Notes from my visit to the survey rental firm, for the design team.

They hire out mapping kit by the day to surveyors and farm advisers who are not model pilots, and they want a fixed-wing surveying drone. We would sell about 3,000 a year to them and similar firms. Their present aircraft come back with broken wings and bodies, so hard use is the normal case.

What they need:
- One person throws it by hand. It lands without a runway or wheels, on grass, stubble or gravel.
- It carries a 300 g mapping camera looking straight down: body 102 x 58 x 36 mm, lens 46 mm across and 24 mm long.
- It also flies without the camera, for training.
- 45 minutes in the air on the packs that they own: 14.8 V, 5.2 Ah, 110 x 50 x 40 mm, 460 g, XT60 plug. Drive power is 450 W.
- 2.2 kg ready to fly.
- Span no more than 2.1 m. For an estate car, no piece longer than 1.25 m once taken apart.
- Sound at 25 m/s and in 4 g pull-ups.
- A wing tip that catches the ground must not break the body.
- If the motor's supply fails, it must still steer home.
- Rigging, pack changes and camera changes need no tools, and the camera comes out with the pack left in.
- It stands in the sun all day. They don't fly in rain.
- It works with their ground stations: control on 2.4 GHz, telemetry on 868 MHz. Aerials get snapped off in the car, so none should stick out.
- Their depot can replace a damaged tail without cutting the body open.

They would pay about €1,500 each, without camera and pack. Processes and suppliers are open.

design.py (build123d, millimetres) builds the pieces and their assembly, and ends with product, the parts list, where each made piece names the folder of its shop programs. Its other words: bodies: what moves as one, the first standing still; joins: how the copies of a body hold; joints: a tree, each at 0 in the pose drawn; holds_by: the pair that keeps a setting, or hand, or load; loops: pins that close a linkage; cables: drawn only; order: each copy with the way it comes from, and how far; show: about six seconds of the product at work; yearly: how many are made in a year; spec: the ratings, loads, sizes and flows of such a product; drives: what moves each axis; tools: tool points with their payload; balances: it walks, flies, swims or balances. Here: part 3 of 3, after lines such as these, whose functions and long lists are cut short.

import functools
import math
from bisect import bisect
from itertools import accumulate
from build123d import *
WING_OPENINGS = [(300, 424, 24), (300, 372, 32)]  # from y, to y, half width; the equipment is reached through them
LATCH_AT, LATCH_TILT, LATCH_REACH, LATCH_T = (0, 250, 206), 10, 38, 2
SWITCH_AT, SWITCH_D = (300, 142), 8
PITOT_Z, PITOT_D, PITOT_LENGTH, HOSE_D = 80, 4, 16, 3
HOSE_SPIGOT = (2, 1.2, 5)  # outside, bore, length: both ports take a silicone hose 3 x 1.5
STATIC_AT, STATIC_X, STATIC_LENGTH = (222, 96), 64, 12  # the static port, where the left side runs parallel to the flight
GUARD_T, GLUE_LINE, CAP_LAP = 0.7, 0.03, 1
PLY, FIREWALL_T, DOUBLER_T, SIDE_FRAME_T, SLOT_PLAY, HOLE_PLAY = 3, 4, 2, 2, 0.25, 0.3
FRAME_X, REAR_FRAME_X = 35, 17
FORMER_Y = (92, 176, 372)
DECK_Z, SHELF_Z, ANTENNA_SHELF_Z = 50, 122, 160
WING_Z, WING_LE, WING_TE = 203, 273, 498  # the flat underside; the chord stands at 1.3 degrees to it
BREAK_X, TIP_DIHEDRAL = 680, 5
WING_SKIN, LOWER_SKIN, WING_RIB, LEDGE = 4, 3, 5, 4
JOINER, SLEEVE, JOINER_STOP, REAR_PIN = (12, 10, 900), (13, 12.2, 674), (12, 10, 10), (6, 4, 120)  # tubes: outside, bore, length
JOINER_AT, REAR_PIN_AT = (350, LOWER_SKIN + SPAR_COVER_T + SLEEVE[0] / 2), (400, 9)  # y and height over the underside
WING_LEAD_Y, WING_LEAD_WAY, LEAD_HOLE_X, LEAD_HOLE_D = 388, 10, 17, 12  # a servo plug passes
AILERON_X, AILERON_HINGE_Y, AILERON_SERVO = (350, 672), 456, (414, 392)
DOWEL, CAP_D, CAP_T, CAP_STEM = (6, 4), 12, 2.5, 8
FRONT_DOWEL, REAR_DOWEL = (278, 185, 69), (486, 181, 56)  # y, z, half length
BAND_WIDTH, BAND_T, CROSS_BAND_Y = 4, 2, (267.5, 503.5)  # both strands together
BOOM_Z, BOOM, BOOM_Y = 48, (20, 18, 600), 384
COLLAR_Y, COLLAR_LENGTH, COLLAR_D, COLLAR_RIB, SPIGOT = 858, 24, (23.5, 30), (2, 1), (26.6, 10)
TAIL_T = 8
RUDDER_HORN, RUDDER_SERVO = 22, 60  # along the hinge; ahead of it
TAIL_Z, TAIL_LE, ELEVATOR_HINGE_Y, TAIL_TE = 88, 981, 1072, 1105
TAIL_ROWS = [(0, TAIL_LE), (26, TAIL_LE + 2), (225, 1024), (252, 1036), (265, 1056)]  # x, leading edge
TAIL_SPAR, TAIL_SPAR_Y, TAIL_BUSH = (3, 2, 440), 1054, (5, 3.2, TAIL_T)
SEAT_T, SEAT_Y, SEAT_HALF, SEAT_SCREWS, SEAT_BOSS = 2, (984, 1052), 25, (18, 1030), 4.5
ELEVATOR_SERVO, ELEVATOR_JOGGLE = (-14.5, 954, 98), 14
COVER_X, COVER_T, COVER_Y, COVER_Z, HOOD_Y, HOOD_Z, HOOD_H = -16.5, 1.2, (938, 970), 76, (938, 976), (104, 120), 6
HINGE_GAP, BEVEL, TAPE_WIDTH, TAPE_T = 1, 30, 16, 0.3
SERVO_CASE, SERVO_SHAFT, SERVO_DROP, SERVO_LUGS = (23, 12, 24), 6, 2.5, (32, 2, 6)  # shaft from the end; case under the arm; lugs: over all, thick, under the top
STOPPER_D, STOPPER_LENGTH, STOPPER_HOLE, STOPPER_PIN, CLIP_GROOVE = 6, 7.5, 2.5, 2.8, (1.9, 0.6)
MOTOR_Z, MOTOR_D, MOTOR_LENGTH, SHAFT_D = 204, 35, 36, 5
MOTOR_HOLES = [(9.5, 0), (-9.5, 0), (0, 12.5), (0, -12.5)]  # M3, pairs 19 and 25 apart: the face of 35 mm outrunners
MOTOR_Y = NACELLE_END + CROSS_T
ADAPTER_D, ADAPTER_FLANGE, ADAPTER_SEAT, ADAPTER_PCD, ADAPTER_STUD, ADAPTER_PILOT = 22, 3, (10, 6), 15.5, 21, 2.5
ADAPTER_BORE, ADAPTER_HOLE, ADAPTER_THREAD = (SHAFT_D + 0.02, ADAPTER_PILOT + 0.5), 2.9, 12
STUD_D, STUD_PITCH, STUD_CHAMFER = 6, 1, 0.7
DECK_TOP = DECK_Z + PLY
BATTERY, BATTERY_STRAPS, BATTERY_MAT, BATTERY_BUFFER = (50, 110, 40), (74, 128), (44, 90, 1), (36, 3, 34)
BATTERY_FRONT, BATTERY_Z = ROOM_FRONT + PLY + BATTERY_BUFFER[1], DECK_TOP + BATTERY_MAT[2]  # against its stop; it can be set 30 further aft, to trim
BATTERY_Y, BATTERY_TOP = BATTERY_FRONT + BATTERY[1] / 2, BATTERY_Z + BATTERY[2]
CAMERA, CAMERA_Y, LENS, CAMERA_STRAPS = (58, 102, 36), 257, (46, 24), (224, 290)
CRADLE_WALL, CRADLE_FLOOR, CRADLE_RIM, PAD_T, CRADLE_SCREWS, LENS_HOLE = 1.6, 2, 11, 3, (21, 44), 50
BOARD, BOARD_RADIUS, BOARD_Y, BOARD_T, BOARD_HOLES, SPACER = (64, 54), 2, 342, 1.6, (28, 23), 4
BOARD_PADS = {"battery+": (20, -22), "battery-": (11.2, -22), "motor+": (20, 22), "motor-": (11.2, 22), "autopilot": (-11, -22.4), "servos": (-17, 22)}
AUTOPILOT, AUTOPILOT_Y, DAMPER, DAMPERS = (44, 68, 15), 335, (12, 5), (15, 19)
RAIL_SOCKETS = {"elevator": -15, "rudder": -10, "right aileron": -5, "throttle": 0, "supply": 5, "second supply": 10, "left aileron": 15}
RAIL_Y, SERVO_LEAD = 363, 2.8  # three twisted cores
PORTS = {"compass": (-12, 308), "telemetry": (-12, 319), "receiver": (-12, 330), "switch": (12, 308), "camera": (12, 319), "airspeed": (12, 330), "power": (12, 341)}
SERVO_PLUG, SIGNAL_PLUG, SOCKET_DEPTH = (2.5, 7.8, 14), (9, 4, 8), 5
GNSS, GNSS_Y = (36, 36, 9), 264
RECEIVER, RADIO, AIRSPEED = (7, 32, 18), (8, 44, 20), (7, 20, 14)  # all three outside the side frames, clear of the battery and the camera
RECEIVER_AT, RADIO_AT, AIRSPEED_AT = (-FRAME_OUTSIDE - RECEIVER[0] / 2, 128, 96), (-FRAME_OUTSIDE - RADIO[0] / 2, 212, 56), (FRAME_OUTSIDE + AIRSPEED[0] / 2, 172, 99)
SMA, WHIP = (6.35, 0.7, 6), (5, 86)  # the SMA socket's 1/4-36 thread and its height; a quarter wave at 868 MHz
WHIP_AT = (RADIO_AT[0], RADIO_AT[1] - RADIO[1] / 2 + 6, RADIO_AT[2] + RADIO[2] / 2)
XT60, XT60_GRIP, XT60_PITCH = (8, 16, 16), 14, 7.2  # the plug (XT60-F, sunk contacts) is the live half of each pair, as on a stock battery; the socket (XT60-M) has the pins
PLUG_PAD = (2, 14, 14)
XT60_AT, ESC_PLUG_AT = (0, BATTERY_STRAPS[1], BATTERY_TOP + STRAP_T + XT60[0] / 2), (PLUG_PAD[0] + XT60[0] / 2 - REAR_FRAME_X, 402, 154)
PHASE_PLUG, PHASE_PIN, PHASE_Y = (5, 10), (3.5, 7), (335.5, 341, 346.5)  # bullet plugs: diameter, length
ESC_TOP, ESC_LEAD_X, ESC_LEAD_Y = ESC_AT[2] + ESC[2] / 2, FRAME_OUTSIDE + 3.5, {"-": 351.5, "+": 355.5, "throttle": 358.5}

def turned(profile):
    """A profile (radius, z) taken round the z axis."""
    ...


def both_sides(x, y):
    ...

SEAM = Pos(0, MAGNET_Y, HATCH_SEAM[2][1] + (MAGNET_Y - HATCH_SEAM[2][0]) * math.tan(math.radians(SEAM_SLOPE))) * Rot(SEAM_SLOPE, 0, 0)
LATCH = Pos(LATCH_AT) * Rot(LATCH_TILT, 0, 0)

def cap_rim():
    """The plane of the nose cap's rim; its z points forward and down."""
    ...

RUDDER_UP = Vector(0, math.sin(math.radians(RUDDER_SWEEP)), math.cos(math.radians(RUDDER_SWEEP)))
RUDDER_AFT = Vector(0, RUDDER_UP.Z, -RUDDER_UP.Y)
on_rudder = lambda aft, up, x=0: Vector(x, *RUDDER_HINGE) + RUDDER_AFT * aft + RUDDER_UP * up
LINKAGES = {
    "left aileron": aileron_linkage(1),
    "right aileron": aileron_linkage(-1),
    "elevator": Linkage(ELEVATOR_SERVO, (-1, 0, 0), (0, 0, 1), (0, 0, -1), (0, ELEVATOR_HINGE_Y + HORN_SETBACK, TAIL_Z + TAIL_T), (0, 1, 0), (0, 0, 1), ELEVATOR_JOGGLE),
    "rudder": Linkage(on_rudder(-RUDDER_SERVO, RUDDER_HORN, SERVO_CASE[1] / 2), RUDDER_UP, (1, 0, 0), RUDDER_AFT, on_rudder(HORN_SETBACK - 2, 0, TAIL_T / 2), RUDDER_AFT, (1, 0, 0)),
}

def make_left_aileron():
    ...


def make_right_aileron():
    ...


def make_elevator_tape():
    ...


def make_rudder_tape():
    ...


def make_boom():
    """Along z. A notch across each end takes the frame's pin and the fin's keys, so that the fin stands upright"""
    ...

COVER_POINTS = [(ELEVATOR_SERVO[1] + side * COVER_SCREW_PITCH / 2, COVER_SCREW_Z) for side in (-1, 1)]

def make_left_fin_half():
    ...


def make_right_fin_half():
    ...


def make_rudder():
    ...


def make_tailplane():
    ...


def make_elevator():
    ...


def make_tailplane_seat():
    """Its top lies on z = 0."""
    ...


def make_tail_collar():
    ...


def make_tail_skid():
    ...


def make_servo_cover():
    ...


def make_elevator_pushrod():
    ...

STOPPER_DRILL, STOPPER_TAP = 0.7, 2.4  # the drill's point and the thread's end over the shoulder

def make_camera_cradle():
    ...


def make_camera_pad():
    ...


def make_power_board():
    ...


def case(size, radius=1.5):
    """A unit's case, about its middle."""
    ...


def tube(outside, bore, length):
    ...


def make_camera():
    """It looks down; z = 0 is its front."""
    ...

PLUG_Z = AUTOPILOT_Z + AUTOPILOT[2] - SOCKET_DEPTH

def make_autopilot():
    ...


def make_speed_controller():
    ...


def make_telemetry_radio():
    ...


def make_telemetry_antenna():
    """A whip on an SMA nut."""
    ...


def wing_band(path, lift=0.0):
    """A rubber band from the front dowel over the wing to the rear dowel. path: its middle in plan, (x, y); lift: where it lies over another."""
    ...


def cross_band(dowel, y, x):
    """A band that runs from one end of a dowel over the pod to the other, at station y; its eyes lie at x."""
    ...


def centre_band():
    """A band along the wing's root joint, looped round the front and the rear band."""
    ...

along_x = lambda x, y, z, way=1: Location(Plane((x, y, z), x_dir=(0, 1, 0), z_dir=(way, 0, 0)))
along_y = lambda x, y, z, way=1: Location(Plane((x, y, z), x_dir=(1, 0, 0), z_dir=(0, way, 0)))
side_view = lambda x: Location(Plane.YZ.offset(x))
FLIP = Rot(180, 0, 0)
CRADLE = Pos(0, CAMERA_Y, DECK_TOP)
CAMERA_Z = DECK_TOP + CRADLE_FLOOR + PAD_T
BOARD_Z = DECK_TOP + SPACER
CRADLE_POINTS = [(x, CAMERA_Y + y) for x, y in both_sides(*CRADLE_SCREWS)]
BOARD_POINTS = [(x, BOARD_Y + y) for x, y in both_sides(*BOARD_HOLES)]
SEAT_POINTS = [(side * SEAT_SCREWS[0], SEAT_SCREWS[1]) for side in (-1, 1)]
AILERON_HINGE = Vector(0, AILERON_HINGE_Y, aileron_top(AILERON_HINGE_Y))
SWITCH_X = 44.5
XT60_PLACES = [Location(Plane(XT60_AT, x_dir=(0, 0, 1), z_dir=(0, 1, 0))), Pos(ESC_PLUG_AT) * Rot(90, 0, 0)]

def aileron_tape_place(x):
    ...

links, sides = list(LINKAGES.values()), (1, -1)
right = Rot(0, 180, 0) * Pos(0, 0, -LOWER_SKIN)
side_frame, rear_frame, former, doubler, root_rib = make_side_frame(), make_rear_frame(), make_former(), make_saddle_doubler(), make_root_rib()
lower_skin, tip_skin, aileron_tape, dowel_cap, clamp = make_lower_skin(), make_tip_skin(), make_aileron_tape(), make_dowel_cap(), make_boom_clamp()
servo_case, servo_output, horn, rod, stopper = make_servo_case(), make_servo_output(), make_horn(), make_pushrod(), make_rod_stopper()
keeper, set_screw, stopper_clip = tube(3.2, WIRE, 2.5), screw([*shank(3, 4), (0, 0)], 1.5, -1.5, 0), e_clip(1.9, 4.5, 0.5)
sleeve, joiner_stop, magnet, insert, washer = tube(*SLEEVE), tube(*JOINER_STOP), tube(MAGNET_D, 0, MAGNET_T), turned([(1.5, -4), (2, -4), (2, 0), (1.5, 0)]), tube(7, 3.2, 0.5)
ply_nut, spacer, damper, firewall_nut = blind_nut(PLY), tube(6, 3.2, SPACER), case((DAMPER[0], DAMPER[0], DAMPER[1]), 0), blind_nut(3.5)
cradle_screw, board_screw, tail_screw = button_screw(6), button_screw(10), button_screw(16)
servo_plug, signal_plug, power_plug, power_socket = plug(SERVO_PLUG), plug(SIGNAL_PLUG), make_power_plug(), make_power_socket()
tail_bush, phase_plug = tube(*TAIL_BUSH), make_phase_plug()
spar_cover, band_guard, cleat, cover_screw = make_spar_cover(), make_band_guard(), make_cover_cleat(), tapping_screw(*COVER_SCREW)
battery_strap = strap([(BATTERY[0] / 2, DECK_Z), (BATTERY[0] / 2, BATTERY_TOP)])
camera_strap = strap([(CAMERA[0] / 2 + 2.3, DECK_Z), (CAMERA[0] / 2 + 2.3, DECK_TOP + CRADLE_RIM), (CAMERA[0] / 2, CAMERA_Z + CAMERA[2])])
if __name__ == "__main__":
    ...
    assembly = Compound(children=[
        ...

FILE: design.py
        Pos(-BREAK_X, 0, WING_Z) * Rot(0, TIP_DIHEDRAL, 0) * Pos(BREAK_X, 0, 0) * right * tip_skin,  # Tip skin-2
        *[Pos(0, 0, WING_Z) * side_view(x) * root_rib for x in (LEDGE, -LEDGE - PLY)],  # Root rib
        *[along_x(0, JOINER_AT[0], WING_Z + JOINER_AT[1], side) * sleeve for side in sides],  # Spar sleeve
        *[along_x(side * (JOINER[2] / 2 + 0.5), JOINER_AT[0], WING_Z + JOINER_AT[1], side) * joiner_stop for side in sides],  # Joiner stop
        *[Pos(0, JOINER_AT[0], WING_Z + LOWER_SKIN) * Rot(0, 0, turn) * spar_cover for turn in (0, 180)],  # Spar cover
        *[Pos(0, 0, WING_Z) * turn * band_guard for turn in (Location(), Rot(0, 180, 0) * Pos(0, 0, -PLY))],  # Band guard
        along_x(-JOINER[2] / 2, JOINER_AT[0], WING_Z + JOINER_AT[1]) * tube(*JOINER),  # Wing joiner-1
        along_x(-REAR_PIN[2] / 2, REAR_PIN_AT[0], WING_Z + REAR_PIN_AT[1]) * tube(*REAR_PIN),  # Rear pin-1
        Location() * make_left_aileron(),  # Left aileron-1
        Location() * make_right_aileron(),  # Right aileron-1
        *[aileron_tape_place(x + 2) * aileron_tape for x in (AILERON_X[0], -AILERON_X[1])],  # Aileron tape
        Location() * wing_band([(61, 290), (47, 478)]),  # Left band-1
        Location() * wing_band([(-61, 290), (-47, 478)]),  # Right band-1
        Location() * wing_band([(66, 290), (52, 478)]),  # Left outer band-1
        Location() * wing_band([(-66, 290), (-52, 478)]),  # Right outer band-1
        Location() * wing_band([(56, 285), (-30, 445), (-40, 478)]),  # Lower crossed band-1
        Location() * wing_band([(-56, 285), (30, 445), (40, 478)], BAND_T + 0.2),  # Upper crossed band-1
        Location() * cross_band(FRONT_DOWEL, CROSS_BAND_Y[0], 52.2),  # Front band-1
        Location() * cross_band(REAR_DOWEL, CROSS_BAND_Y[1], 35),  # Rear band-1
        Location() * centre_band(),  # Centre band-1
        # boom and tail
        along_y(0, BOOM_Y, BOOM_Z) * make_boom(),  # Boom-1
        along_y(0, COLLAR_Y, BOOM_Z) * make_tail_collar(),  # Tail collar-1
        Location() * make_left_fin_half(),  # Left fin half-1
        Location() * make_right_fin_half(),  # Right fin half-1
        side_view(0) * make_tail_skid(),  # Tail skid-1
        Location(Plane((COVER_X, 0, 0), x_dir=(0, -1, 0), z_dir=(-1, 0, 0))) * make_servo_cover(),  # Servo cover-1
        *[along_x(COVER_X, *at) * cleat for at in COVER_POINTS],  # Cover cleat
        *[along_x(COVER_X - COVER_T, *at, -1) * cover_screw for at in COVER_POINTS],  # Cover screw
        Location() * make_rudder(),  # Rudder-1
        Location(Plane(on_rudder(0, 4, TAIL_T / 2 + TAPE_T), x_dir=RUDDER_UP, z_dir=(-1, 0, 0))) * make_rudder_tape(),  # Rudder tape-1
        Pos(0, 0, TAIL_Z) * make_tailplane_seat(),  # Tailplane seat-1
        *[Pos(x, y, TAIL_Z - SEAT_T - SEAT_BOSS) * FLIP * insert for x, y in SEAT_POINTS],  # Insert
        Location() * make_tailplane(),  # Tailplane-1
        along_x(-TAIL_SPAR[2] / 2, TAIL_SPAR_Y, TAIL_Z + 2) * tube(*TAIL_SPAR),  # Tailplane spar-1
        *[Pos(x, y, TAIL_Z) * tail_bush for x, y in SEAT_POINTS],  # Tailplane bush
        *[Pos(x, y, TAIL_Z + TAIL_T) * washer for x, y in SEAT_POINTS],  # Tailplane washer
        *[Pos(x, y, TAIL_Z + TAIL_T + 0.5) * tail_screw for x, y in SEAT_POINTS],  # Tailplane screw
        Location() * make_elevator(),  # Elevator-1
        Pos(-TAIL_ROWS[-2][0], ELEVATOR_HINGE_Y, TAIL_Z - TAPE_T) * make_elevator_tape(),  # Elevator tape-1
        # servos and linkages: left aileron, right aileron, elevator, rudder
        *[link.case * servo_case for link in links],  # Servo case
        *[link.output * servo_output for link in links],  # Servo output
        *[link.horn * horn for link in links],  # Horn
        *[LINKAGES[name].rod * rod for name in ("left aileron", "right aileron", "rudder")],  # Pushrod
        LINKAGES["elevator"].rod * make_elevator_pushrod(),  # Elevator pushrod-1
        *[link.keeper * keeper for link in links],  # Rod keeper
        *[link.stopper * stopper for link in links],  # Rod stopper
        *[link.set_screw * set_screw for link in links],  # Set screw
        *[link.clip * stopper_clip for link in links],  # Stopper clip
        # equipment
        Pos(0, BATTERY_Y, BATTERY_Z + BATTERY[2] / 2) * case(BATTERY),  # Battery-1
        Pos(0, BATTERY_Y + 10, DECK_TOP + BATTERY_MAT[2] / 2) * case(BATTERY_MAT),  # Battery mat-1
        Pos(0, BATTERY_FRONT - BATTERY_BUFFER[1] / 2, BATTERY_Z + BATTERY[2] / 2) * case(BATTERY_BUFFER),  # Battery buffer-1
        *[Pos(0, y, 0) * battery_strap for y in BATTERY_STRAPS],  # Battery strap
        *[place * power_plug for place in XT60_PLACES],  # Power plug
        *[place * power_socket for place in XT60_PLACES],  # Power socket
        Pos(PLUG_PAD[0] / 2 - REAR_FRAME_X, ESC_PLUG_AT[1], ESC_PLUG_AT[2] - XT60_GRIP / 2) * case(PLUG_PAD),  # Plug pad-1
        CRADLE * make_camera_cradle(),  # Camera cradle-1
        *[Pos(x, y, DECK_TOP + CRADLE_FLOOR) * cradle_screw for x, y in CRADLE_POINTS],  # Cradle screw
        CRADLE * Pos(0, 0, CRADLE_FLOOR) * make_camera_pad(),  # Camera pad-1
        Pos(0, CAMERA_Y, CAMERA_Z) * make_camera(),  # Camera-1
        *[Pos(0, y, 0) * camera_strap for y in CAMERA_STRAPS],  # Camera strap
        Pos(0, BOARD_Y, BOARD_Z) * make_power_board(),  # Power board-1
        *[Pos(x, y, DECK_TOP) * spacer for x, y in BOARD_POINTS],  # Board spacer
        *[Pos(x, y, BOARD_Z + BOARD_T) * board_screw for x, y in BOARD_POINTS],  # Board screw
        *[Pos(x, y, DECK_Z) * ply_nut for x, y in CRADLE_POINTS + BOARD_POINTS],  # Blind nut
        *[Pos(x, AUTOPILOT_Y + y, SHELF_Z + PLY + DAMPER[1] / 2) * damper for x, y in both_sides(*DAMPERS)],  # Damper
        Location() * make_autopilot(),  # Autopilot-1
        *[Pos(x, RAIL_Y, PLUG_Z) * servo_plug for x in RAIL_SOCKETS.values()],  # Servo plug
        *[Pos(x, y, PLUG_Z) * signal_plug for x, y in PORTS.values()],  # Signal plug
        Location() * make_speed_controller(),  # Speed controller-1
        *[Pos(ESC_LEAD_X, y, ESC_TOP) * phase_plug for y in PHASE_Y],  # Phase plug
        Pos(0, GNSS_Y, ANTENNA_SHELF_Z + PLY + GNSS[2] / 2) * case(GNSS, 6),  # Satellite receiver-1
        Pos(RECEIVER_AT) * case(RECEIVER),  # Radio receiver-1
        Location() * make_telemetry_radio(),  # Telemetry radio-1
        Pos(WHIP_AT) * make_telemetry_antenna(),  # Telemetry antenna-1
        Pos(AIRSPEED_AT) * case(AIRSPEED),  # Airspeed sensor-1
        along_x(SWITCH_X, *SWITCH_AT) * turned([(0, -4), (SWITCH_D / 2, -4), (SWITCH_D / 2, 12), (5.5, 12), (5.5, 13.5), (2.5, 13.5), (2.5, 15.5), (0, 15.5)]),  # Safety switch-1
    ])


# ================================================================ the product
def made(material, finish, folder=None, **more):
    return {"material": material, "finish": finish, **({"folder": folder} if folder else {}), **more}


def bought(name, finish, material, grams, **more):
    return {"bought": name, "finish": finish, "material": material, "grams": grams, **more}


def carbon(outside, bore, length, cut=""):
    grams = round(math.pi / 4 * (outside ** 2 - bore ** 2) * length * 0.00155, 1)
    return {"bought": f"carbon fibre tube {outside} x {bore}, {length} long{cut}", "finish": "#1c1b1a plastic", "material": "carbon fibre", "grams": grams}


def tapped(d, pitch, start, end, male=False):
    return {"male": male, "d": d, "pitch": pitch, "from": list(start), "to": list(end)}


def copies(name, *numbers):
    return [f"{name}-{n}" for n in (numbers if len(numbers) > 1 else range(1, numbers[0] + 1))]


def lead(d, colour, *corners):
    """A cable through corners on the airframe, bent round each at more than three diameters."""
    points = [Vector(*c) for c in corners]
    ways = [(b - a).normalized() for a, b in zip(points, points[1:])]
    through = [(points[0], ways[0])]
    for corner, before, after in zip(points[1:], ways, ways[1:]):
        reach = 3.3 * d * math.tan(math.radians(before.get_angle(after)) / 2)
        through += [(corner - before * reach, before), (corner + after * reach, after)]
    through.append((points[-1], ways[-1]))
    return {"d": d, "finish": f"{colour} rubber", "through": [["airframe", [round(v, 2) for v in at], [round(v, 3) for v in way]] for at, way in through]}


def to_rail(name, height):
    x = RAIL_SOCKETS[name]
    return (x, RAIL_Y, height), (x, RAIL_Y, PLUG_Z + SERVO_PLUG[2])


def to_port(name, height):
    return (*PORTS[name], height), (*PORTS[name], PLUG_Z + SIGNAL_PLUG[2])


def pad(name, height=0.0, shift=0.0):
    x, y = BOARD_PADS[name]
    return x + shift, BOARD_Y + y, BOARD_Z + BOARD_T + height


def power_leads(colour, pole, side):
    """One pole from the battery to the speed controller, clear of the camera's way out. side: which of the XT60's two pins.
    The battery's lead, the power board's two pigtails and the controller's lead all end in free XT60s."""
    (x, y, z), (plug_x, plug_y, plug_z), shift, long = XT60_AT, ESC_PLUG_AT, side * XT60_PITCH / 2, XT60[1]
    y, plug_y, rear, wall, run = y + shift, plug_y + shift, BATTERY_FRONT + BATTERY[1], FRAME_X - 3, z + 4 - shift / 2
    inlet, outlet, esc_y, arch = pad("battery" + pole), pad("motor" + pole, 37 - 0.6 * shift), ESC_LEAD_Y[pole], 184 + shift / 2
    return [
        lead(3.5, colour, (-6, rear, run - 14), (-6, rear + 16, run - 14), (-wall, rear + 16, run - 6), (-wall, y, run), (x - XT60_GRIP - 3, y, z), (x - XT60_GRIP, y, z)),
        lead(3.5, colour, (x + long, y, z), (wall, y, run), (wall, inlet[1], run), (*inlet[:2], run - 22), inlet),
        lead(3.5, colour, pad("motor" + pole), outlet, (9, 386, outlet[2]), (plug_x, plug_y, outlet[2]), (plug_x, plug_y, plug_z - XT60_GRIP)),
        lead(3.5, colour, (plug_x, plug_y, plug_z + long), (plug_x, plug_y, arch), (plug_x, 378 + shift, arch), (24, esc_y + 6, 168), (ESC_LEAD_X, esc_y, ESC_TOP + 15), (ESC_LEAD_X, esc_y, ESC_TOP)),
    ]


def aileron_lead(name, side):
    """A loop under the saddle lets the wing be lifted by 130 mm before the plug is pulled."""
    z, x, hole, loop = WING_Z + SERVO_CASE[1] / 2 + 1, side * (AILERON_SERVO[0] - SERVO_DROP - SERVO_CASE[2]), side * LEAD_HOLE_X, WING_OPENINGS[0][0]
    return lead(SERVO_LEAD, "#d9822b", (x, WING_LEAD_Y, z), (hole, WING_LEAD_Y, z), (hole, WING_LEAD_Y, 190), (hole, loop, 190), (hole, loop, 171), *to_rail(name, 171))


def tail_lead(name, x, *rest):
    """It enters the boom above the cross pin."""
    rail, riser, end, run = RAIL_SOCKETS[name], FORMER_Y[2] + PLY + 3.5, BOOM_Y + BOOM[2] + 10, BOOM_Z + 4.5
    return lead(SERVO_LEAD, "#d9822b", *to_rail(name, 166)[::-1], (rail, riser + 5, 166), (x, riser, 130), (x, riser, run), (x, end, run), (x, end, 72), *rest)


def phase_lead(n, colour):
    y, x, high, run = PHASE_Y[n], 4 * (1 - n), 186 - 4 * n, 175
    return lead(3.5, colour, (ESC_LEAD_X, y, ESC_TOP + PHASE_PLUG[1]), (ESC_LEAD_X, y, ESC_TOP + 16), (26, y + 4, high), (11, 380, high), (11, 420, high), (x, 460, run),
                (x, MOTOR_Y + 3.5, run), (x, MOTOR_Y + 3.5, MOTOR_Z - MOTOR_D / 2 + 0.3))


def face_of(at, size, y=0, z=0, along=0.0, up=0.0):
    """A point on a unit's case: y or z says which face."""
    return at[0], at[1] + y * size[1] / 2 + along, at[2] + z * size[2] / 2 + up


def linkage_joints(name, throw, servo_throw, hinge, axis, tape):
    link = LINKAGES[name]
    return [
        {"name": name, "type": "hinge", "on": "airframe", "moves": name, "at": list(hinge), "axis": list(axis), "range": [-throw, throw], "flexes": tape},
        {"name": f"{name} servo", "type": "hinge", "on": "airframe", "moves": f"{name} arm", "at": list(link.shaft), "axis": list(axis), "range": list(servo_throw)},
        {"name": f"{name} rod", "type": "hinge", "on": f"{name} arm", "moves": f"{name} rod", "at": list(link.pin), "axis": list(axis)},
    ]


WHITE, SILVER, ORANGE, BLACK, STEEL = "#eeebe4 plastic", "#b9bbbf plastic", "#f26a1b plastic", "#18181a plastic", "stainless steel 304"
SERVO, MOTOR_UNIT = "metal-geared micro servo 13 g, 5 V, 0.25 N m, 1 A at stall", "brushless outrunner motor 3536, 900 rpm/V, 14.8 V, 450 W"
BANDS = ["Left band", "Right band", "Lower crossed band", "Upper crossed band", "Left outer band", "Right outer band", "Front band", "Rear band", "Centre band"]
PIECES = {
    **{name: made("foam", WHITE) for name in ("Left pod half", "Right pod half", "Hatch", "Left fin half", "Right fin half", "Rudder", "Tailplane", "Elevator")},
    # the wing's silver is a painted or film finish on white foam
    **{name: made("foam", SILVER) for name in ("Left wing", "Right wing", "Left aileron", "Right aileron", "Lower skin", "Tip skin", "Spar cover")},
    "Nose skid": made("foam", "#4c4a4c plastic"),
    "Runner": made("foam", "#8f8474 plastic"),
    "Camera pad": made("foam", "#303030 plastic"),
    "Nose cap": made("PETG", BLACK),
    "Belly guard": made("PETG", "#2a2827 plastic"),
    **{name: made("plywood", "plywood") for name in ("Side frame", "Rear frame", "Former", "Bulkhead", "Deck", "Autopilot shelf", "Antenna shelf", "Firewall", "Saddle doubler",
                                                     "Hatch tongue", "Latch plate", "Root rib", "Battery stop", "Band guard", "Cover cleat")},
    **{name: made("ASA", ORANGE) for name in ("Latch", "Dowel cap", "Tail collar", "Servo cover", "Tailplane seat")},
    **{name: made("PA6", ORANGE) for name in ("Horn", "Tail skid")},
    "Boom clamp": made("PA6-GF30", BLACK),
    "Camera cradle": made("ABS", BLACK),
    **{name: made("stainless spring steel 301", STEEL) for name in ("Pushrod", "Elevator pushrod")},
    "Power board": made("FR4", "green plastic"),
    # carbon stock
    "Boom": carbon(*BOOM, ", its ends notched by the supplier"), "Wing joiner": carbon(*JOINER), "Spar sleeve": carbon(*SLEEVE), "Joiner stop": carbon(*JOINER_STOP), "Rear pin": carbon(*REAR_PIN),
    "Front dowel": carbon(*DOWEL, 2 * FRONT_DOWEL[2]), "Rear dowel": carbon(*DOWEL, 2 * REAR_DOWEL[2]), "Tailplane spar": carbon(*TAIL_SPAR),
    # units
    "Motor stator": bought(MOTOR_UNIT, BLACK, "aluminium 6061-T6", 52, threads=[tapped(3, 0.5, (x, y, 0), (x, y, 6)) for x, y in MOTOR_HOLES]),
    "Motor rotor": bought(MOTOR_UNIT, BLACK, "steel C45", 48, threads=[tapped(2.5, 0.45, (p.position.X, p.position.Y, MOTOR_LENGTH), (p.position.X, p.position.Y, MOTOR_LENGTH - 5)) for p in PolarLocations(ADAPTER_PCD / 2, 3)]),
    **{name: bought(MOTOR_UNIT, "bearing steel 100Cr6", "bearing steel 100Cr6", grams)  # the motor comes with its two 685 ball bearings and its clip
       for name, grams in (("Bearing outer ring", 1.3), ("Bearing inner ring", 0.6), ("Shaft clip", 0.2))},
    "Motor cross": bought("cross mount for 35 mm outrunners, sold with the motor", "black anodised aluminium", "aluminium 6061-T6", 8.4),
    "Propeller adapter": bought("bolt-on propeller adapter M6 for 35 mm outrunners, sold with the motor", "aluminium 6061-T6", "aluminium 6061-T6", 5,
                                threads=[tapped(STUD_D, STUD_PITCH, (0, 0, ADAPTER_SEAT[1] + ADAPTER_STUD), (0, 0, ADAPTER_SEAT[1] + ADAPTER_STUD - ADAPTER_THREAD), True)]),
    "Propeller": bought("right-handed propeller 10 x 6 inch, 6 mm bore", "#6c6e70 plastic", "PA6-GF30", 17),

    "Servo case": bought(SERVO, BLACK, "ABS", 11.5), "Servo output": bought(SERVO, BLACK, "PA6", 1.5),
    "Battery": bought("lithium polymer battery pack 4S, 14.8 V, 5.2 Ah, 15 C, with protection and thermistor", "#2b4a8c plastic", "ABS", 460),
    "Power plug": bought("XT60 plug, 60 A", "yellow plastic", "PA6", 3.5), "Power socket": bought("XT60 socket, 60 A", "yellow plastic", "PA6", 3.5),
    "Phase plug": bought("3.5 mm bullet plug in its sleeve, 50 A", BLACK, "brass C360", 0.8),
    "Speed controller": bought("brushless speed controller 50 A, 14.8 V, with finned heat sink, brake, low-voltage cut-off and bullet sockets", "black anodised aluminium", "aluminium 6061-T6", 48),
    "Autopilot": bought("autopilot controller board in its case, with servo header and JST GH sockets, 5 V, 2 W", "#2e2e32 plastic", "ABS", 34),
    "Satellite receiver": bought("satellite receiver with compass, 5 V, 0.3 W", BLACK, "ABS", 20),
    "Radio receiver": bought("2.4 GHz receiver with two aerial wires, 5 V, 0.3 W", BLACK, "ABS", 7),
    "Telemetry radio": bought("868 MHz telemetry radio with SMA socket, 5 V, 0.5 W", "#55585c plastic", "ABS", 12, threads=[tapped(*SMA[:2], Vector(WHIP_AT) + (0, 0, SMA[2]), WHIP_AT, True)]),
    "Telemetry antenna": bought("quarter-wave whip for 868 MHz, SMA", BLACK, "ABS", 5, threads=[tapped(*SMA[:2], (0, 0, 0), (0, 0, SMA[2] + 0.5))]),
    "Airspeed sensor": bought("differential pressure airspeed sensor, 5 V", BLACK, "ABS", 4),
    "Pitot tube": bought("flush pitot tube 4 x 16, with 2 mm spigot", "aluminium 6061-T6", "aluminium 6061-T6", 0.5),
    "Static port": bought("flush static port 4 x 12, with 2 mm spigot", "aluminium 6061-T6", "aluminium 6061-T6", 0.4),
    "Safety switch": bought("lit push-button safety switch, 3.3 V", "red plastic", "ABS", 2),
    "Camera": bought("compact mapping camera, 20 megapixels, with its own cell", BLACK, "aluminium 6061-T6", 240),
    "Window": bought("acrylic window 56 x 2", "clear", "acrylic", 5.9),
    "Servo plug": bought("three-pin servo plug, 2.54 pitch", BLACK, "PA6", 0.3), "Signal plug": bought("JST GH plug", "white plastic", "PA6", 0.2),
    "Damper": bought("self-adhesive gel damper 12 x 12 x 5", "#5fa8d8 rubber", "silicone", 0.7),
    "Battery strap": bought("hook-and-loop strap 12 x 250", "black fabric", "fabric", 2.5), "Camera strap": bought("hook-and-loop strap 12 x 250", "black fabric", "fabric", 2.5),
    "Plug pad": bought("self-adhesive hook-and-loop pad 14 x 14, both halves", "black fabric", "fabric", 0.2),
    "Battery mat": bought("self-adhesive non-slip foam mat 44 x 90 x 1", "#303030 plastic", "foam", 0.8), "Battery buffer": bought("self-adhesive foam pad 36 x 34 x 3", "#303030 plastic", "foam", 0.6),
    **{name: bought(f"self-adhesive glass-cloth hinge tape 16 wide, cut from the roll for the {name.split()[0].lower()}", finish, "fabric", grams)
       for name, finish, grams in (("Aileron tape", SILVER, 0.8), ("Elevator tape", WHITE, 1.2), ("Rudder tape", WHITE, 0.4))},
    # stock rubber bands, named apart because each is stretched to a shape of its own
    **{name: bought(f"rubber wing band, stretched ({name.lower()})", "#94702f rubber", "rubber", 2.5 if n < 6 else 1.2) for n, name in enumerate(BANDS)},
    # small standard parts; every screw, the set screws too, has a thread-locking patch
    "Rod stopper": bought("linkage stopper for 1.5 mm wire, M3", "nickel", "brass C360", 1.6, threads=[tapped(3, 0.5, (0, 0, STOPPER_LENGTH), (0, 0, STOPPER_TAP))]),
    "Rod keeper": bought("brass crimp sleeve for 1.5 mm wire, 2.5 long", "brass C260", "brass C260", 0.13),
    "Friction sleeve": bought("silicone tube 8 x 5, 14 long", "white rubber", "silicone", 0.5),
    "Latch bush": bought("aluminium spacer 5 x 3.2 x 15", "aluminium 6061-T6", "aluminium 6061-T6", 0.5),
    "Tailplane bush": bought("aluminium spacer 5 x 3.2 x 8", "aluminium 6061-T6", "aluminium 6061-T6", 0.3),
    "Board spacer": bought("nylon spacer 6 x 3.2 x 4", "white plastic", "PA6", 0.1),
    "Firewall nut": bought("blind nut M3 x 3.5", "zinc steel", "mild steel S235", 0.5, threads=[tapped(3, 0.5, (0, 0, 3.5), (0, 0, -0.8))]),
    "Blind nut": bought("blind nut M3 x 3", "zinc steel", "mild steel S235", 0.4, threads=[tapped(3, 0.5, (0, 0, PLY), (0, 0, -0.8))]),
    **{name: {"bought": size} for name, size in {
        "Magnet": "MAGNET 5x2", "Latch washer": "ISO7089 M3", "Latch screw": "ISO7380 M3x20", "Insert": "INSERT M3x4", "Clamp screw": "ISO4762 M3x16", "Cross screw": "ISO4762 M3x8",
        "Motor screw": "ISO10642 M3x8", "Adapter screw": "ISO4762 M2.5x8", "Propeller washer": "ISO7089 M6", "Propeller nut": "ISO7040 M6", "Tailplane washer": "ISO7089 M3",
        "Tailplane screw": "ISO7380 M3x16", "Set screw": "ISO4026 M3x4", "Stopper clip": "DIN6799 1.9", "Cradle screw": "ISO7380 M3x6", "Board screw": "ISO7380 M3x10",
        "Clamp washer": "ISO7089 M3", "Boom pin": "ISO2338 3x40", "Cover screw": "TAPPING 2.2x6.5"}.items()},
}
for piece_name, piece in PIECES.items():
    if "bought" not in piece:
        piece["folder"] = piece_name.lower().replace(" ", "_")

CONTROLS = {  # copies' number, surface, pushrod, what carries the servo, tape, what it is taped to
    "left aileron": (1, "Left aileron-1", "Pushrod-1", "Left wing-1", "Aileron tape-1", "Left wing-1"),
    "right aileron": (2, "Right aileron-1", "Pushrod-2", "Right wing-1", "Aileron tape-2", "Right wing-1"),
    "elevator": (3, "Elevator-1", "Elevator pushrod-1", "Right fin half-1", "Elevator tape-1", "Tailplane-1"),
    "rudder": (4, "Rudder-1", "Pushrod-3", "Right fin half-1", "Rudder tape-1", "Left fin half-1"),
}
UP, DOWN, LEFT, RIGHT, AFT, FORE = [0, 0, 1], [0, 0, -1], [1, 0, 0], [-1, 0, 0], [0, 1, 0], [0, -1, 0]


def put(names, way=None, travel=30, **more):
    return {"put": [names] if isinstance(names, str) else names, **({"from": list(way), "travel": travel} if way else {}), **more}


def servo(n):
    return [f"Servo case-{n}", f"Servo output-{n}"]


def fit_rod(name):
    """The stopper goes onto the rod, both go into the arm and the horn, and clip and keeper secure them."""
    n, _, rod, *_ = CONTROLS[name]
    link = LINKAGES[name]
    way, out = Plane(link.rod).x_dir, Plane(link.horn).y_dir
    return [
        {"group": f"{name} rod", "steps": [put(rod), put(f"Rod stopper-{n}", way, 30), put(f"Set screw-{n}", link.side, 10)]},
        put(f"@{name} rod", path=[list(link.side * 7.8), list(out * 30)]),
        put(f"Stopper clip-{n}", -way, 10),
        put(f"Rod keeper-{n}", path=[list(link.side * -3.2), list(out * 30)]),
    ]


def wing_steps(n, name, side):
    """The servo's lead is laid in the open ribs, before the skin goes on; later, an old lead draws a new one through."""
    half = CONTROLS[name][3]
    return [
        put(half), put(f"Band guard-{n}", DOWN),
        {"group": f"spar {n}", "steps": [put(f"Root rib-{n}"), put(f"Spar sleeve-{n}", side, 30), put(f"Joiner stop-{n}", side, 240)]},
        put(f"@spar {n}", DOWN), put(f"Spar cover-{n}", DOWN), put(servo(n), DOWN), put([f"Lower skin-{n}", f"Tip skin-{n}"], DOWN),
        put(CONTROLS[name][1], AFT, 50), put(CONTROLS[name][4], UP), put(f"Horn-{n}", DOWN), *fit_rod(name),
    ]


def glued(one, *others):
    return [[one, other, "glue"] for other in others]


POD, FIN = ["Left pod half-1", "Right pod half-1"], ["Left fin half-1", "Right fin half-1"]
CROSS_MEMBERS = ["Former-1", "Former-2", "Bulkhead-1", "Deck-1", "Autopilot shelf-1", "Antenna shelf-1"]
DECK_NUTS = copies("Blind nut", 9)[1:]
SMALL_PLUGS = copies("Servo plug", len(RAIL_SOCKETS)) + copies("Signal plug", len(PORTS))
ON_LATCH = list(Plane(LATCH).z_dir)
ON_SEAM = Plane(SEAM).z_dir

product = {
    "name": "Fixed-wing survey drone",
    "yearly": 3000,
    "pieces": PIECES,
    "bodies": {
        "airframe": ["Left pod half-1"],
        "propeller": ["Motor rotor-1", *copies("Bearing inner ring", 2), "Shaft clip-1", "Propeller adapter-1", *copies("Adapter screw", 3), "Propeller-1", "Propeller washer-1", "Propeller nut-1"],
        "latch": ["Latch-1"],
        **{name: [surface, f"Horn-{n}"] for name, (n, surface, *_) in CONTROLS.items()},
        **{f"{name} arm": [f"Servo output-{n}"] for name, (n, *_) in CONTROLS.items()},
        **{f"{name} rod": [rod, f"Rod keeper-{n}", f"Rod stopper-{n}", f"Set screw-{n}", f"Stopper clip-{n}"] for name, (n, _, rod, *_) in CONTROLS.items()},
    },
    "joins": [
        # frame and pod
        *(join for n in (1, 2) for join in glued(f"Side frame-{n}", *CROSS_MEMBERS, POD[n - 1], "Front dowel-1")),
        *(join for n in (1, 2) for join in glued(f"Rear frame-{n}", "Bulkhead-1", "Firewall-1", "Rear dowel-1", "Boom pin-1", *copies("Boom clamp", 2), POD[n - 1])),
        *glued(POD[0], POD[1], "Saddle doubler-1", "Safety switch-1", "Static port-1", "Magnet-1"), *glued(POD[1], "Saddle doubler-2", "Magnet-2"),
        *(join for half in POD for join in glued(half, "Firewall-1", "Window-1", "Pitot tube-1", "Belly guard-1", "Nose cap-1", "Latch plate-1", "Battery stop-1")),
        *glued("Deck-1", "Battery stop-1", "Battery mat-1"), *glued("Battery stop-1", "Battery buffer-1"),
        *glued("Belly guard-1", "Nose skid-1", *copies("Runner", 2)),
        *glued("Front dowel-1", *copies("Dowel cap", 1, 2)), *glued("Rear dowel-1", *copies("Dowel cap", 3, 4)),
        *glued("Hatch-1", "Hatch tongue-1", *copies("Magnet", 3, 4)), ["Magnet-1", "Magnet-3", "magnet"], ["Magnet-2", "Magnet-4", "magnet"],
        *glued("Latch plate-1", "Blind nut-1"), *glued("Deck-1", *DECK_NUTS), *glued("Firewall-1", *copies("Firewall nut", 4)),
        *([f"Boom clamp-{n}", "Boom-1", "clamp"] for n in (1, 2)),
        # the inserts are knurled, and are melted in
        *([f"Insert-{n}", host, "press"] for n, host in enumerate([*copies("Boom clamp", 2), "Tailplane seat-1", "Tailplane seat-1"], 1)),
        # wing
        *(join for n, half in ((1, "Left wing-1"), (2, "Right wing-1")) for join in glued(half, f"Root rib-{n}", f"Spar sleeve-{n}", f"Spar cover-{n}", f"Band guard-{n}", f"Lower skin-{n}", f"Tip skin-{n}")),
        *(join for n in (1, 2) for join in (*glued(f"Spar sleeve-{n}", f"Joiner stop-{n}", f"Spar cover-{n}"), *glued(f"Lower skin-{n}", f"Spar cover-{n}"))),
        *glued("Rear pin-1", "Root rib-1", "Left wing-1"),  # the joiner, and the pin's right end, only slide in
        # the bands are stretched and hooked on, with about 12 N at each end
        *([f"{band}-1", dowel, "tie"] for band in BANDS[:6] for dowel in ("Front dowel-1", "Rear dowel-1")), ["Front band-1", "Front dowel-1", "tie"], ["Rear band-1", "Rear dowel-1", "tie"],
        ["Left band-1", "Left wing-1", "tie"], ["Right band-1", "Right wing-1", "tie"], ["Centre band-1", "Front band-1", "tie"], ["Centre band-1", "Rear band-1", "tie"],
        # tail
        *glued(FIN[0], FIN[1]), *(join for half in FIN for join in glued(half, "Boom-1", "Tail skid-1", "Tailplane seat-1", "Tail collar-1")),
        *glued(FIN[1], *copies("Cover cleat", 2)), *glued("Tailplane-1", "Tailplane spar-1", *copies("Tailplane bush", 2)),
        # controls; the servos lie in contact adhesive, which peels
        *(join for n, surface, rod, host, tape, fixed in CONTROLS.values()
          for join in (*glued(tape, surface, fixed), *glued(f"Horn-{n}", surface), *glued(f"Servo case-{n}", host), [f"Rod keeper-{n}", rod, "crimp"])),
        # equipment; the straps close by hook and loop
        *([strap, "Battery-1", "tie"] for strap in copies("Battery strap", 2)), *([strap, "Camera-1", "tie"] for strap in copies("Camera strap", 2)),
        *glued("Camera cradle-1", "Camera pad-1"),
        # both XT60 pairs lift out on their leads and are pulled with two hands; the rear one's pad parts by hook and loop
        ["Power socket-1", "Battery strap-2", "rests"], ["Power plug-1", "Battery strap-2", "rests"], *glued("Plug pad-1", "Rear frame-2", "Power plug-2"),
        *(join for damper in copies("Damper", 4) for join in glued(damper, "Autopilot shelf-1", "Autopilot-1")),
        # plugs hold by their sprung contacts or latches, and are pulled by hand
        *([plug, "Autopilot-1", "press"] for plug in SMALL_PLUGS), *([plug, "Speed controller-1", "press"] for plug in copies("Phase plug", 3)),
        *([f"Power plug-{n}", f"Power socket-{n}", "press"] for n in (1, 2)),
        # these five stick on double-sided foam tape, and peel off
        *glued("Speed controller-1", "Side frame-1"), *glued("Satellite receiver-1", "Antenna shelf-1"), *glued("Airspeed sensor-1", "Side frame-1"),
        *glued("Telemetry radio-1", "Side frame-2"), *glued("Radio receiver-1", "Side frame-2"),
    ],
    "joints": [
        {"name": "propeller", "type": "hinge", "on": "airframe", "moves": "propeller", "at": [0, MOTOR_Y, MOTOR_Z], "axis": FORE},  # clockwise from behind, the right-handed blades push forward
        *linkage_joints("left aileron", 20, (-35.9, 34.7), AILERON_HINGE + Vector(AILERON_SERVO[0], 0, 0), LEFT, "Aileron tape-1"),
        *linkage_joints("right aileron", 20, (-35.9, 34.7), AILERON_HINGE - Vector(AILERON_SERVO[0], 0, 0), LEFT, "Aileron tape-2"),
        *linkage_joints("elevator", 20, (-33.3, 35.9), (0, ELEVATOR_HINGE_Y, TAIL_Z), LEFT, "Elevator tape-1"),
        *linkage_joints("rudder", 25, (-29.7, 27.3), on_rudder(0, 75, TAIL_T / 2), RUDDER_UP, "Rudder tape-1"),
        {"name": "latch", "type": "hinge", "on": "airframe", "moves": "latch", "at": list(LATCH_AT), "axis": ON_LATCH, "range": [-125, 125], "holds_by": ["Friction sleeve-1", "Latch-1"]},
    ],
    "loops": [{"between": [f"{name} rod", name], "at": list(link.eye), "axis": list(link.side)} for name, link in LINKAGES.items()],
    "drives": [
        {"joint": "propeller", "by": ["Motor stator-1", "Motor rotor-1"], "rated": 0.3, "peak": 0.42, "speed": 66000},
        *({"joint": f"{name} servo", "by": servo(n), "rated": 0.12, "peak": 0.25, "speed": 430} for name, (n, *_) in CONTROLS.items()),
    ],
    "tools": [{"on": "Camera cradle-1", "at": [0, CAMERA_Y, CAMERA_Z], "payload_kg": 0.3}],
    "balances": True,  # it flies; on the ground it settles by 0.9 degrees, onto its runners and tail skid
    # Rails:
    #   14.8 V, 30 A (40 A for seconds): battery, XT60 (the hard disconnect), the power board's shunts and 50 A fuse, XT60, 50 A speed controller, three bullet plugs, motor; all on 14 AWG leads.
    #   Both regulators draw ahead of that fuse, each through a fuse of its own, so that the aircraft still steers when the motor's fuse has blown.
    #   5 V, 2 A: the first regulator; a six-core lead takes it, with the current and voltage signals, to the autopilot, which feeds the satellite receiver,
    #     radio receiver, telemetry radio, airspeed sensor and safety switch by their own leads.
    #   5 V, 5 A: the second regulator, the only source of the autopilot's servo rail, by two leads on contacts of 3 A each; four servos of 1 A at stall, each on a three-core lead.
    # The throttle lead gives the speed controller its signal, and the trigger lead fires the camera. The safety switch locks all five outputs.
    "cables": [
        *power_leads("red", "+", 1), *power_leads("black", "-", -1),
        *(phase_lead(n, colour) for n, colour in enumerate(("blue", "red", "black"))),
        lead(1.5, "white", (ESC_LEAD_X, ESC_LEAD_Y["throttle"], ESC_TOP), (ESC_LEAD_X, ESC_LEAD_Y["throttle"], 142), (26, 374, 164), *to_rail("throttle", 164)),
        *(lead(2, "red", pad("servos", 8, shift), pad("servos", 53, shift), (26, y, 112), (26, y, 160), *to_rail(name, 162)) for name, shift, y in (("supply", -2.5, 339), ("second supply", 2.5, 342))),
        lead(2, "black", pad("autopilot", 5), pad("autopilot", 53), (26, 335, 112), (26, 335, 158), *to_port("power", 158)),
        aileron_lead("left aileron", 1), aileron_lead("right aileron", -1),
        tail_lead("elevator", -2, (-2, ELEVATOR_SERVO[1], 70), (-2, ELEVATOR_SERVO[1], ELEVATOR_SERVO[2] + SERVO_SHAFT - SERVO_CASE[0])),
        tail_lead("rudder", 2, (2, 936, 68), (2, 936, 116), (2, 946, 129), tuple(on_rudder(-RUDDER_SERVO - SERVO_SHAFT, -3, 3))),
        lead(2, "black", (PORTS["compass"][0], GNSS_Y + GNSS[1] / 2, 167), *to_port("compass", 167)),
        lead(2, "white", face_of(RECEIVER_AT, RECEIVER, z=1, along=12), (-41, 140, 119), (-43, 180, 119), (-47, 196, 119), (-44, 250, 146), (-43, 276, 147), (-30, 280, 147), (-30, 330, 158), *to_port("receiver", 158)),
        lead(2, "black", face_of(RADIO_AT, RADIO, y=1), (-41, 262, RADIO_AT[2]), (-41, 278, 142), (-27, 278, 142), (-26, 319, 162), *to_port("telemetry", 162)),
        lead(1.5, "black", face_of(AIRSPEED_AT, AIRSPEED, y=1, up=4), (40.5, 250, 112), (41.5, 277, 147), (31, 280, 147), (31, 330, 158), *to_port("airspeed", 158)),
        lead(1.5, "black", (SWITCH_X - 4, *SWITCH_AT), (28, *SWITCH_AT), (26, 308, 158), *to_port("switch", 158)),
        lead(1.5, "black", (20, CAMERA_Y + 46, CAMERA_Z + CAMERA[2]), (20, CAMERA_Y + 46, 104), (26, 303, 116), (24, 303, 134), (24, 319, 164), *to_port("camera", 164)),
        # the receiver's two aerials lie square to each other; the foam lets the waves through, so these and the whip stay inside
        lead(1, "#9a9a9a", face_of(RECEIVER_AT, RECEIVER, y=-1, up=4), (-41, 84, 94), (-34, 52, 90)),
        lead(1, "#9a9a9a", face_of(RECEIVER_AT, RECEIVER, z=-1), (-42, RECEIVER_AT[1], 44)),
        # the airspeed sensor's two hoses: from the pitot tube, and from the static port
        lead(HOSE_D, "white", (0, PITOT_LENGTH - HOSE_SPIGOT[2] - CAP_LAP, PITOT_Z), (0, 25, PITOT_Z), (26, 26, PITOT_Z), (40, 76, 86), (41, 104, 96), (41, 136, 120), (AIRSPEED_AT[0], AIRSPEED_AT[1], 120), face_of(AIRSPEED_AT, AIRSPEED, z=1)),
        lead(HOSE_D, "white", (STATIC_X - STATIC_LENGTH + HOSE_SPIGOT[2], *STATIC_AT), (AIRSPEED_AT[0], *STATIC_AT), face_of(AIRSPEED_AT, AIRSPEED, y=1, up=STATIC_AT[1] - AIRSPEED_AT[2])),
    ],
    "order": [
        # the frame; the four straps are threaded through the deck while it is open, and lie loose until they are closed at the end
        put("Deck-1"), put(DECK_NUTS, DOWN), put(copies("Former", 2), DOWN, 60), put("Bulkhead-1", AFT), put("Battery stop-1", FORE), put("Battery buffer-1", AFT), put("Battery mat-1", UP),
        put("Camera cradle-1", UP), put(copies("Cradle screw", 4), UP), put("Camera pad-1", UP), put("Autopilot shelf-1", FORE, 20),
        put("Side frame-1", LEFT), put("Antenna shelf-1", RIGHT), put("Side frame-2", RIGHT), put(copies("Damper", 4), UP, 80),
        *({"group": f"clamp {n}", "steps": [put(f"Boom clamp-{n}"), put(f"Insert-{n}", LEFT), put(f"Clamp washer-{n}", RIGHT), put(f"Clamp screw-{n}", RIGHT)]} for n in (1, 2)),
        {"group": "firewall", "steps": [put("Firewall-1"), put(copies("Firewall nut", 4), FORE)]},
        {"group": "rear frame", "steps": [put("Rear frame-1"), put("@clamp 1", RIGHT), put("@clamp 2", RIGHT), put("Rear frame-2", RIGHT), put("Boom pin-1", LEFT, 50), put("Plug pad-1", UP, 60), put("@firewall", AFT)]},
        put("@rear frame", AFT),
        # the tail: the elevator's rod is crimped in its arm on the bench, and both servos' leads are laid through the boom before the fin is closed
        {"group": "seat", "steps": [put("Tailplane seat-1"), put(copies("Insert", 3, 4), DOWN)]},
        {"group": "tailplane", "steps": [put("Tailplane-1"), put(["Tailplane spar-1", *copies("Tailplane bush", 2)], DOWN), put("Elevator-1", AFT), put("Elevator tape-1", DOWN), put("Horn-3", UP),
                                         put("Rod stopper-3", RIGHT), put("Stopper clip-3", FORE, 10)]},
        {"group": "elevator servo", "steps": [put(servo(3)), put("Elevator pushrod-1", RIGHT), put("Rod keeper-3", LEFT)]},
        {"group": "tail", "steps": [
            put(FIN[1]), put(copies("Cover cleat", 2), RIGHT), put("@elevator servo", RIGHT, 40), put(servo(4), LEFT), put(["Boom-1", "Tail skid-1"], LEFT), put(FIN[0], LEFT, 40), put("Tail collar-1", FORE, 500),
            put("@seat", path=[[0, 0, 0.1], [0, 100, 0]]), put("@tailplane", AFT, 110), put(copies("Tailplane washer", 2), UP), put(copies("Tailplane screw", 2), UP), put("Set screw-3", RIGHT, 10),
            put("Rudder-1", RUDDER_AFT, 50), put("Rudder tape-1", LEFT), put("Horn-4", LEFT), *fit_rod("rudder"), put("Servo cover-1", RIGHT), put(copies("Cover screw", 2), RIGHT)]},
        put("@tail", AFT, 200),  # into the open frame, up to the pin; its leads are led up behind the bulkhead
        # the pod; the two hoses are laid before it is closed, with their ends out through the ports' holes, and are pushed onto the spigots outside
        put(POD[0], LEFT, 90), put("Window-1", RIGHT, 70),
        {"group": "latch plate", "steps": [put("Latch plate-1"), put("Blind nut-1", [-v for v in ON_LATCH])]}, put("@latch plate", RIGHT, 70),
        put(POD[1], RIGHT, 90), put("Saddle doubler-1", LEFT), put("Saddle doubler-2", RIGHT), put(["Front dowel-1", "Rear dowel-1"], LEFT, 140),
        put(copies("Dowel cap", 1, 3), LEFT), put(copies("Dowel cap", 2, 4), RIGHT), put(["Safety switch-1", "Static port-1"], LEFT), put(copies("Magnet", 1, 2), ON_SEAM, 90),
        put("Belly guard-1", DOWN), put("Nose cap-1", cap_rim().z_dir, 50), put("Pitot tube-1", FORE, 50), put(["Nose skid-1", *copies("Runner", 2)], DOWN),
        # the equipment goes into the closed pod, and comes out again, through the hatch and the saddle; nothing is soldered there:
        # the board's two pigtails, with a socket for the battery and a plug for the speed controller, are soldered on the bench, go in with it and stay free
        put(copies("Board spacer", 4), UP, 170), put("Power board-1", path=[[0, 0, 40], [0, -90, 0], [0, 0, 16], [0, -80, 0], [0, 0, 110]]), put(copies("Board screw", 4), UP, 170),
        put("Speed controller-1", LEFT), put(copies("Phase plug", 3), path=[[0, 0, 10], [-13, 0, 0], [0, 0, 80]]),
        {"group": "controller plug", "steps": [put("Power plug-2"), put("Power socket-2", UP)]}, put("@controller plug", UP, 90),
        put("Autopilot-1", UP, 90), put(SMALL_PLUGS, UP, 80), put("Satellite receiver-1", path=[[0, 0, 1], [0, -55, 0], [0, 0, 70]]),
        put(["Airspeed sensor-1", "Radio receiver-1", "Telemetry radio-1"], UP, 150), put("Telemetry antenna-1", UP, 130),
        # the drive
        {"group": "motor", "steps": [
            put(["Motor stator-1", "Motor rotor-1", *copies("Bearing outer ring", 2), *copies("Bearing inner ring", 2), "Shaft clip-1"]),
            put("Motor cross-1", FORE), put(copies("Motor screw", 4), FORE), put("Propeller adapter-1", AFT), put(copies("Adapter screw", 3), AFT)]},
        put("@motor", AFT, 60), put(copies("Cross screw", 4), AFT, 70), put("Propeller-1", AFT), put("Propeller washer-1", AFT), put("Propeller nut-1", AFT),
        # the wing
        {"group": "right wing", "steps": wing_steps(2, "right aileron", LEFT)},
        {"group": "wing", "steps": [*wing_steps(1, "left aileron", RIGHT), put("Rear pin-1", RIGHT, 80), put("Wing joiner-1", RIGHT, 460), put("@right wing", RIGHT, 460)]},
        put("@wing", UP, 60), *(put(f"{band}-1", in_place="wound") for band in BANDS),
        # ready to fly; the straps close on top, with their tabs toward the hatch. The camera lifts out past the battery, which can stay in
        put("Camera-1", path=[[0, 0, 26], [0, -64, 36], [0, -20, 110]]), put(copies("Camera strap", 2), in_place="tied"),
        put("Battery-1", path=[[0, 20, 8], [0, 0, 130]]), put(copies("Battery strap", 2), in_place="tied"),
        {"group": "battery plug", "steps": [put("Power socket-1"), put("Power plug-1", RIGHT)]}, put("@battery plug", UP, 90),
        {"group": "hatch", "steps": [put("Hatch-1"), put("Hatch tongue-1", DOWN), put(copies("Magnet", 3, 4), -ON_SEAM)]},
        put("@hatch", turn={"at": [0, 27, 121], "axis": LEFT, "angle": 9}, path=[[0, 11, 2], [0, 0, 100]]),
        *(put(f"{name}-1", ON_LATCH) for name in ("Friction sleeve", "Latch bush", "Latch", "Latch washer", "Latch screw")),
    ],
    "show": [
        {"move": {"left aileron servo": 34, "right aileron servo": -34}, "seconds": 0.6},
        {"move": {"left aileron servo": -34, "right aileron servo": 34}, "seconds": 0.8},
        {"move": {"left aileron servo": 0, "right aileron servo": 0, "elevator servo": 33, "rudder servo": 27}, "seconds": 0.6},
        {"move": {"elevator servo": -33}, "seconds": 0.4},
        {"move": {"rudder servo": -27}, "seconds": 0.4},
        {"move": {"elevator servo": 33}, "seconds": 0.4},
        {"move": {"elevator servo": 0, "rudder servo": 0, "propeller": 360}, "seconds": 0.6},
        {"move": {"propeller": 2520, "left aileron servo": 15, "right aileron servo": -15, "elevator servo": -15}, "seconds": 2.2, "steady": True},
    ],
    "spec": {"grams": 2200, "size": [1850, 1120, None], "volts": 14.8, "watts": 450, "run_hours": 0.75},
}
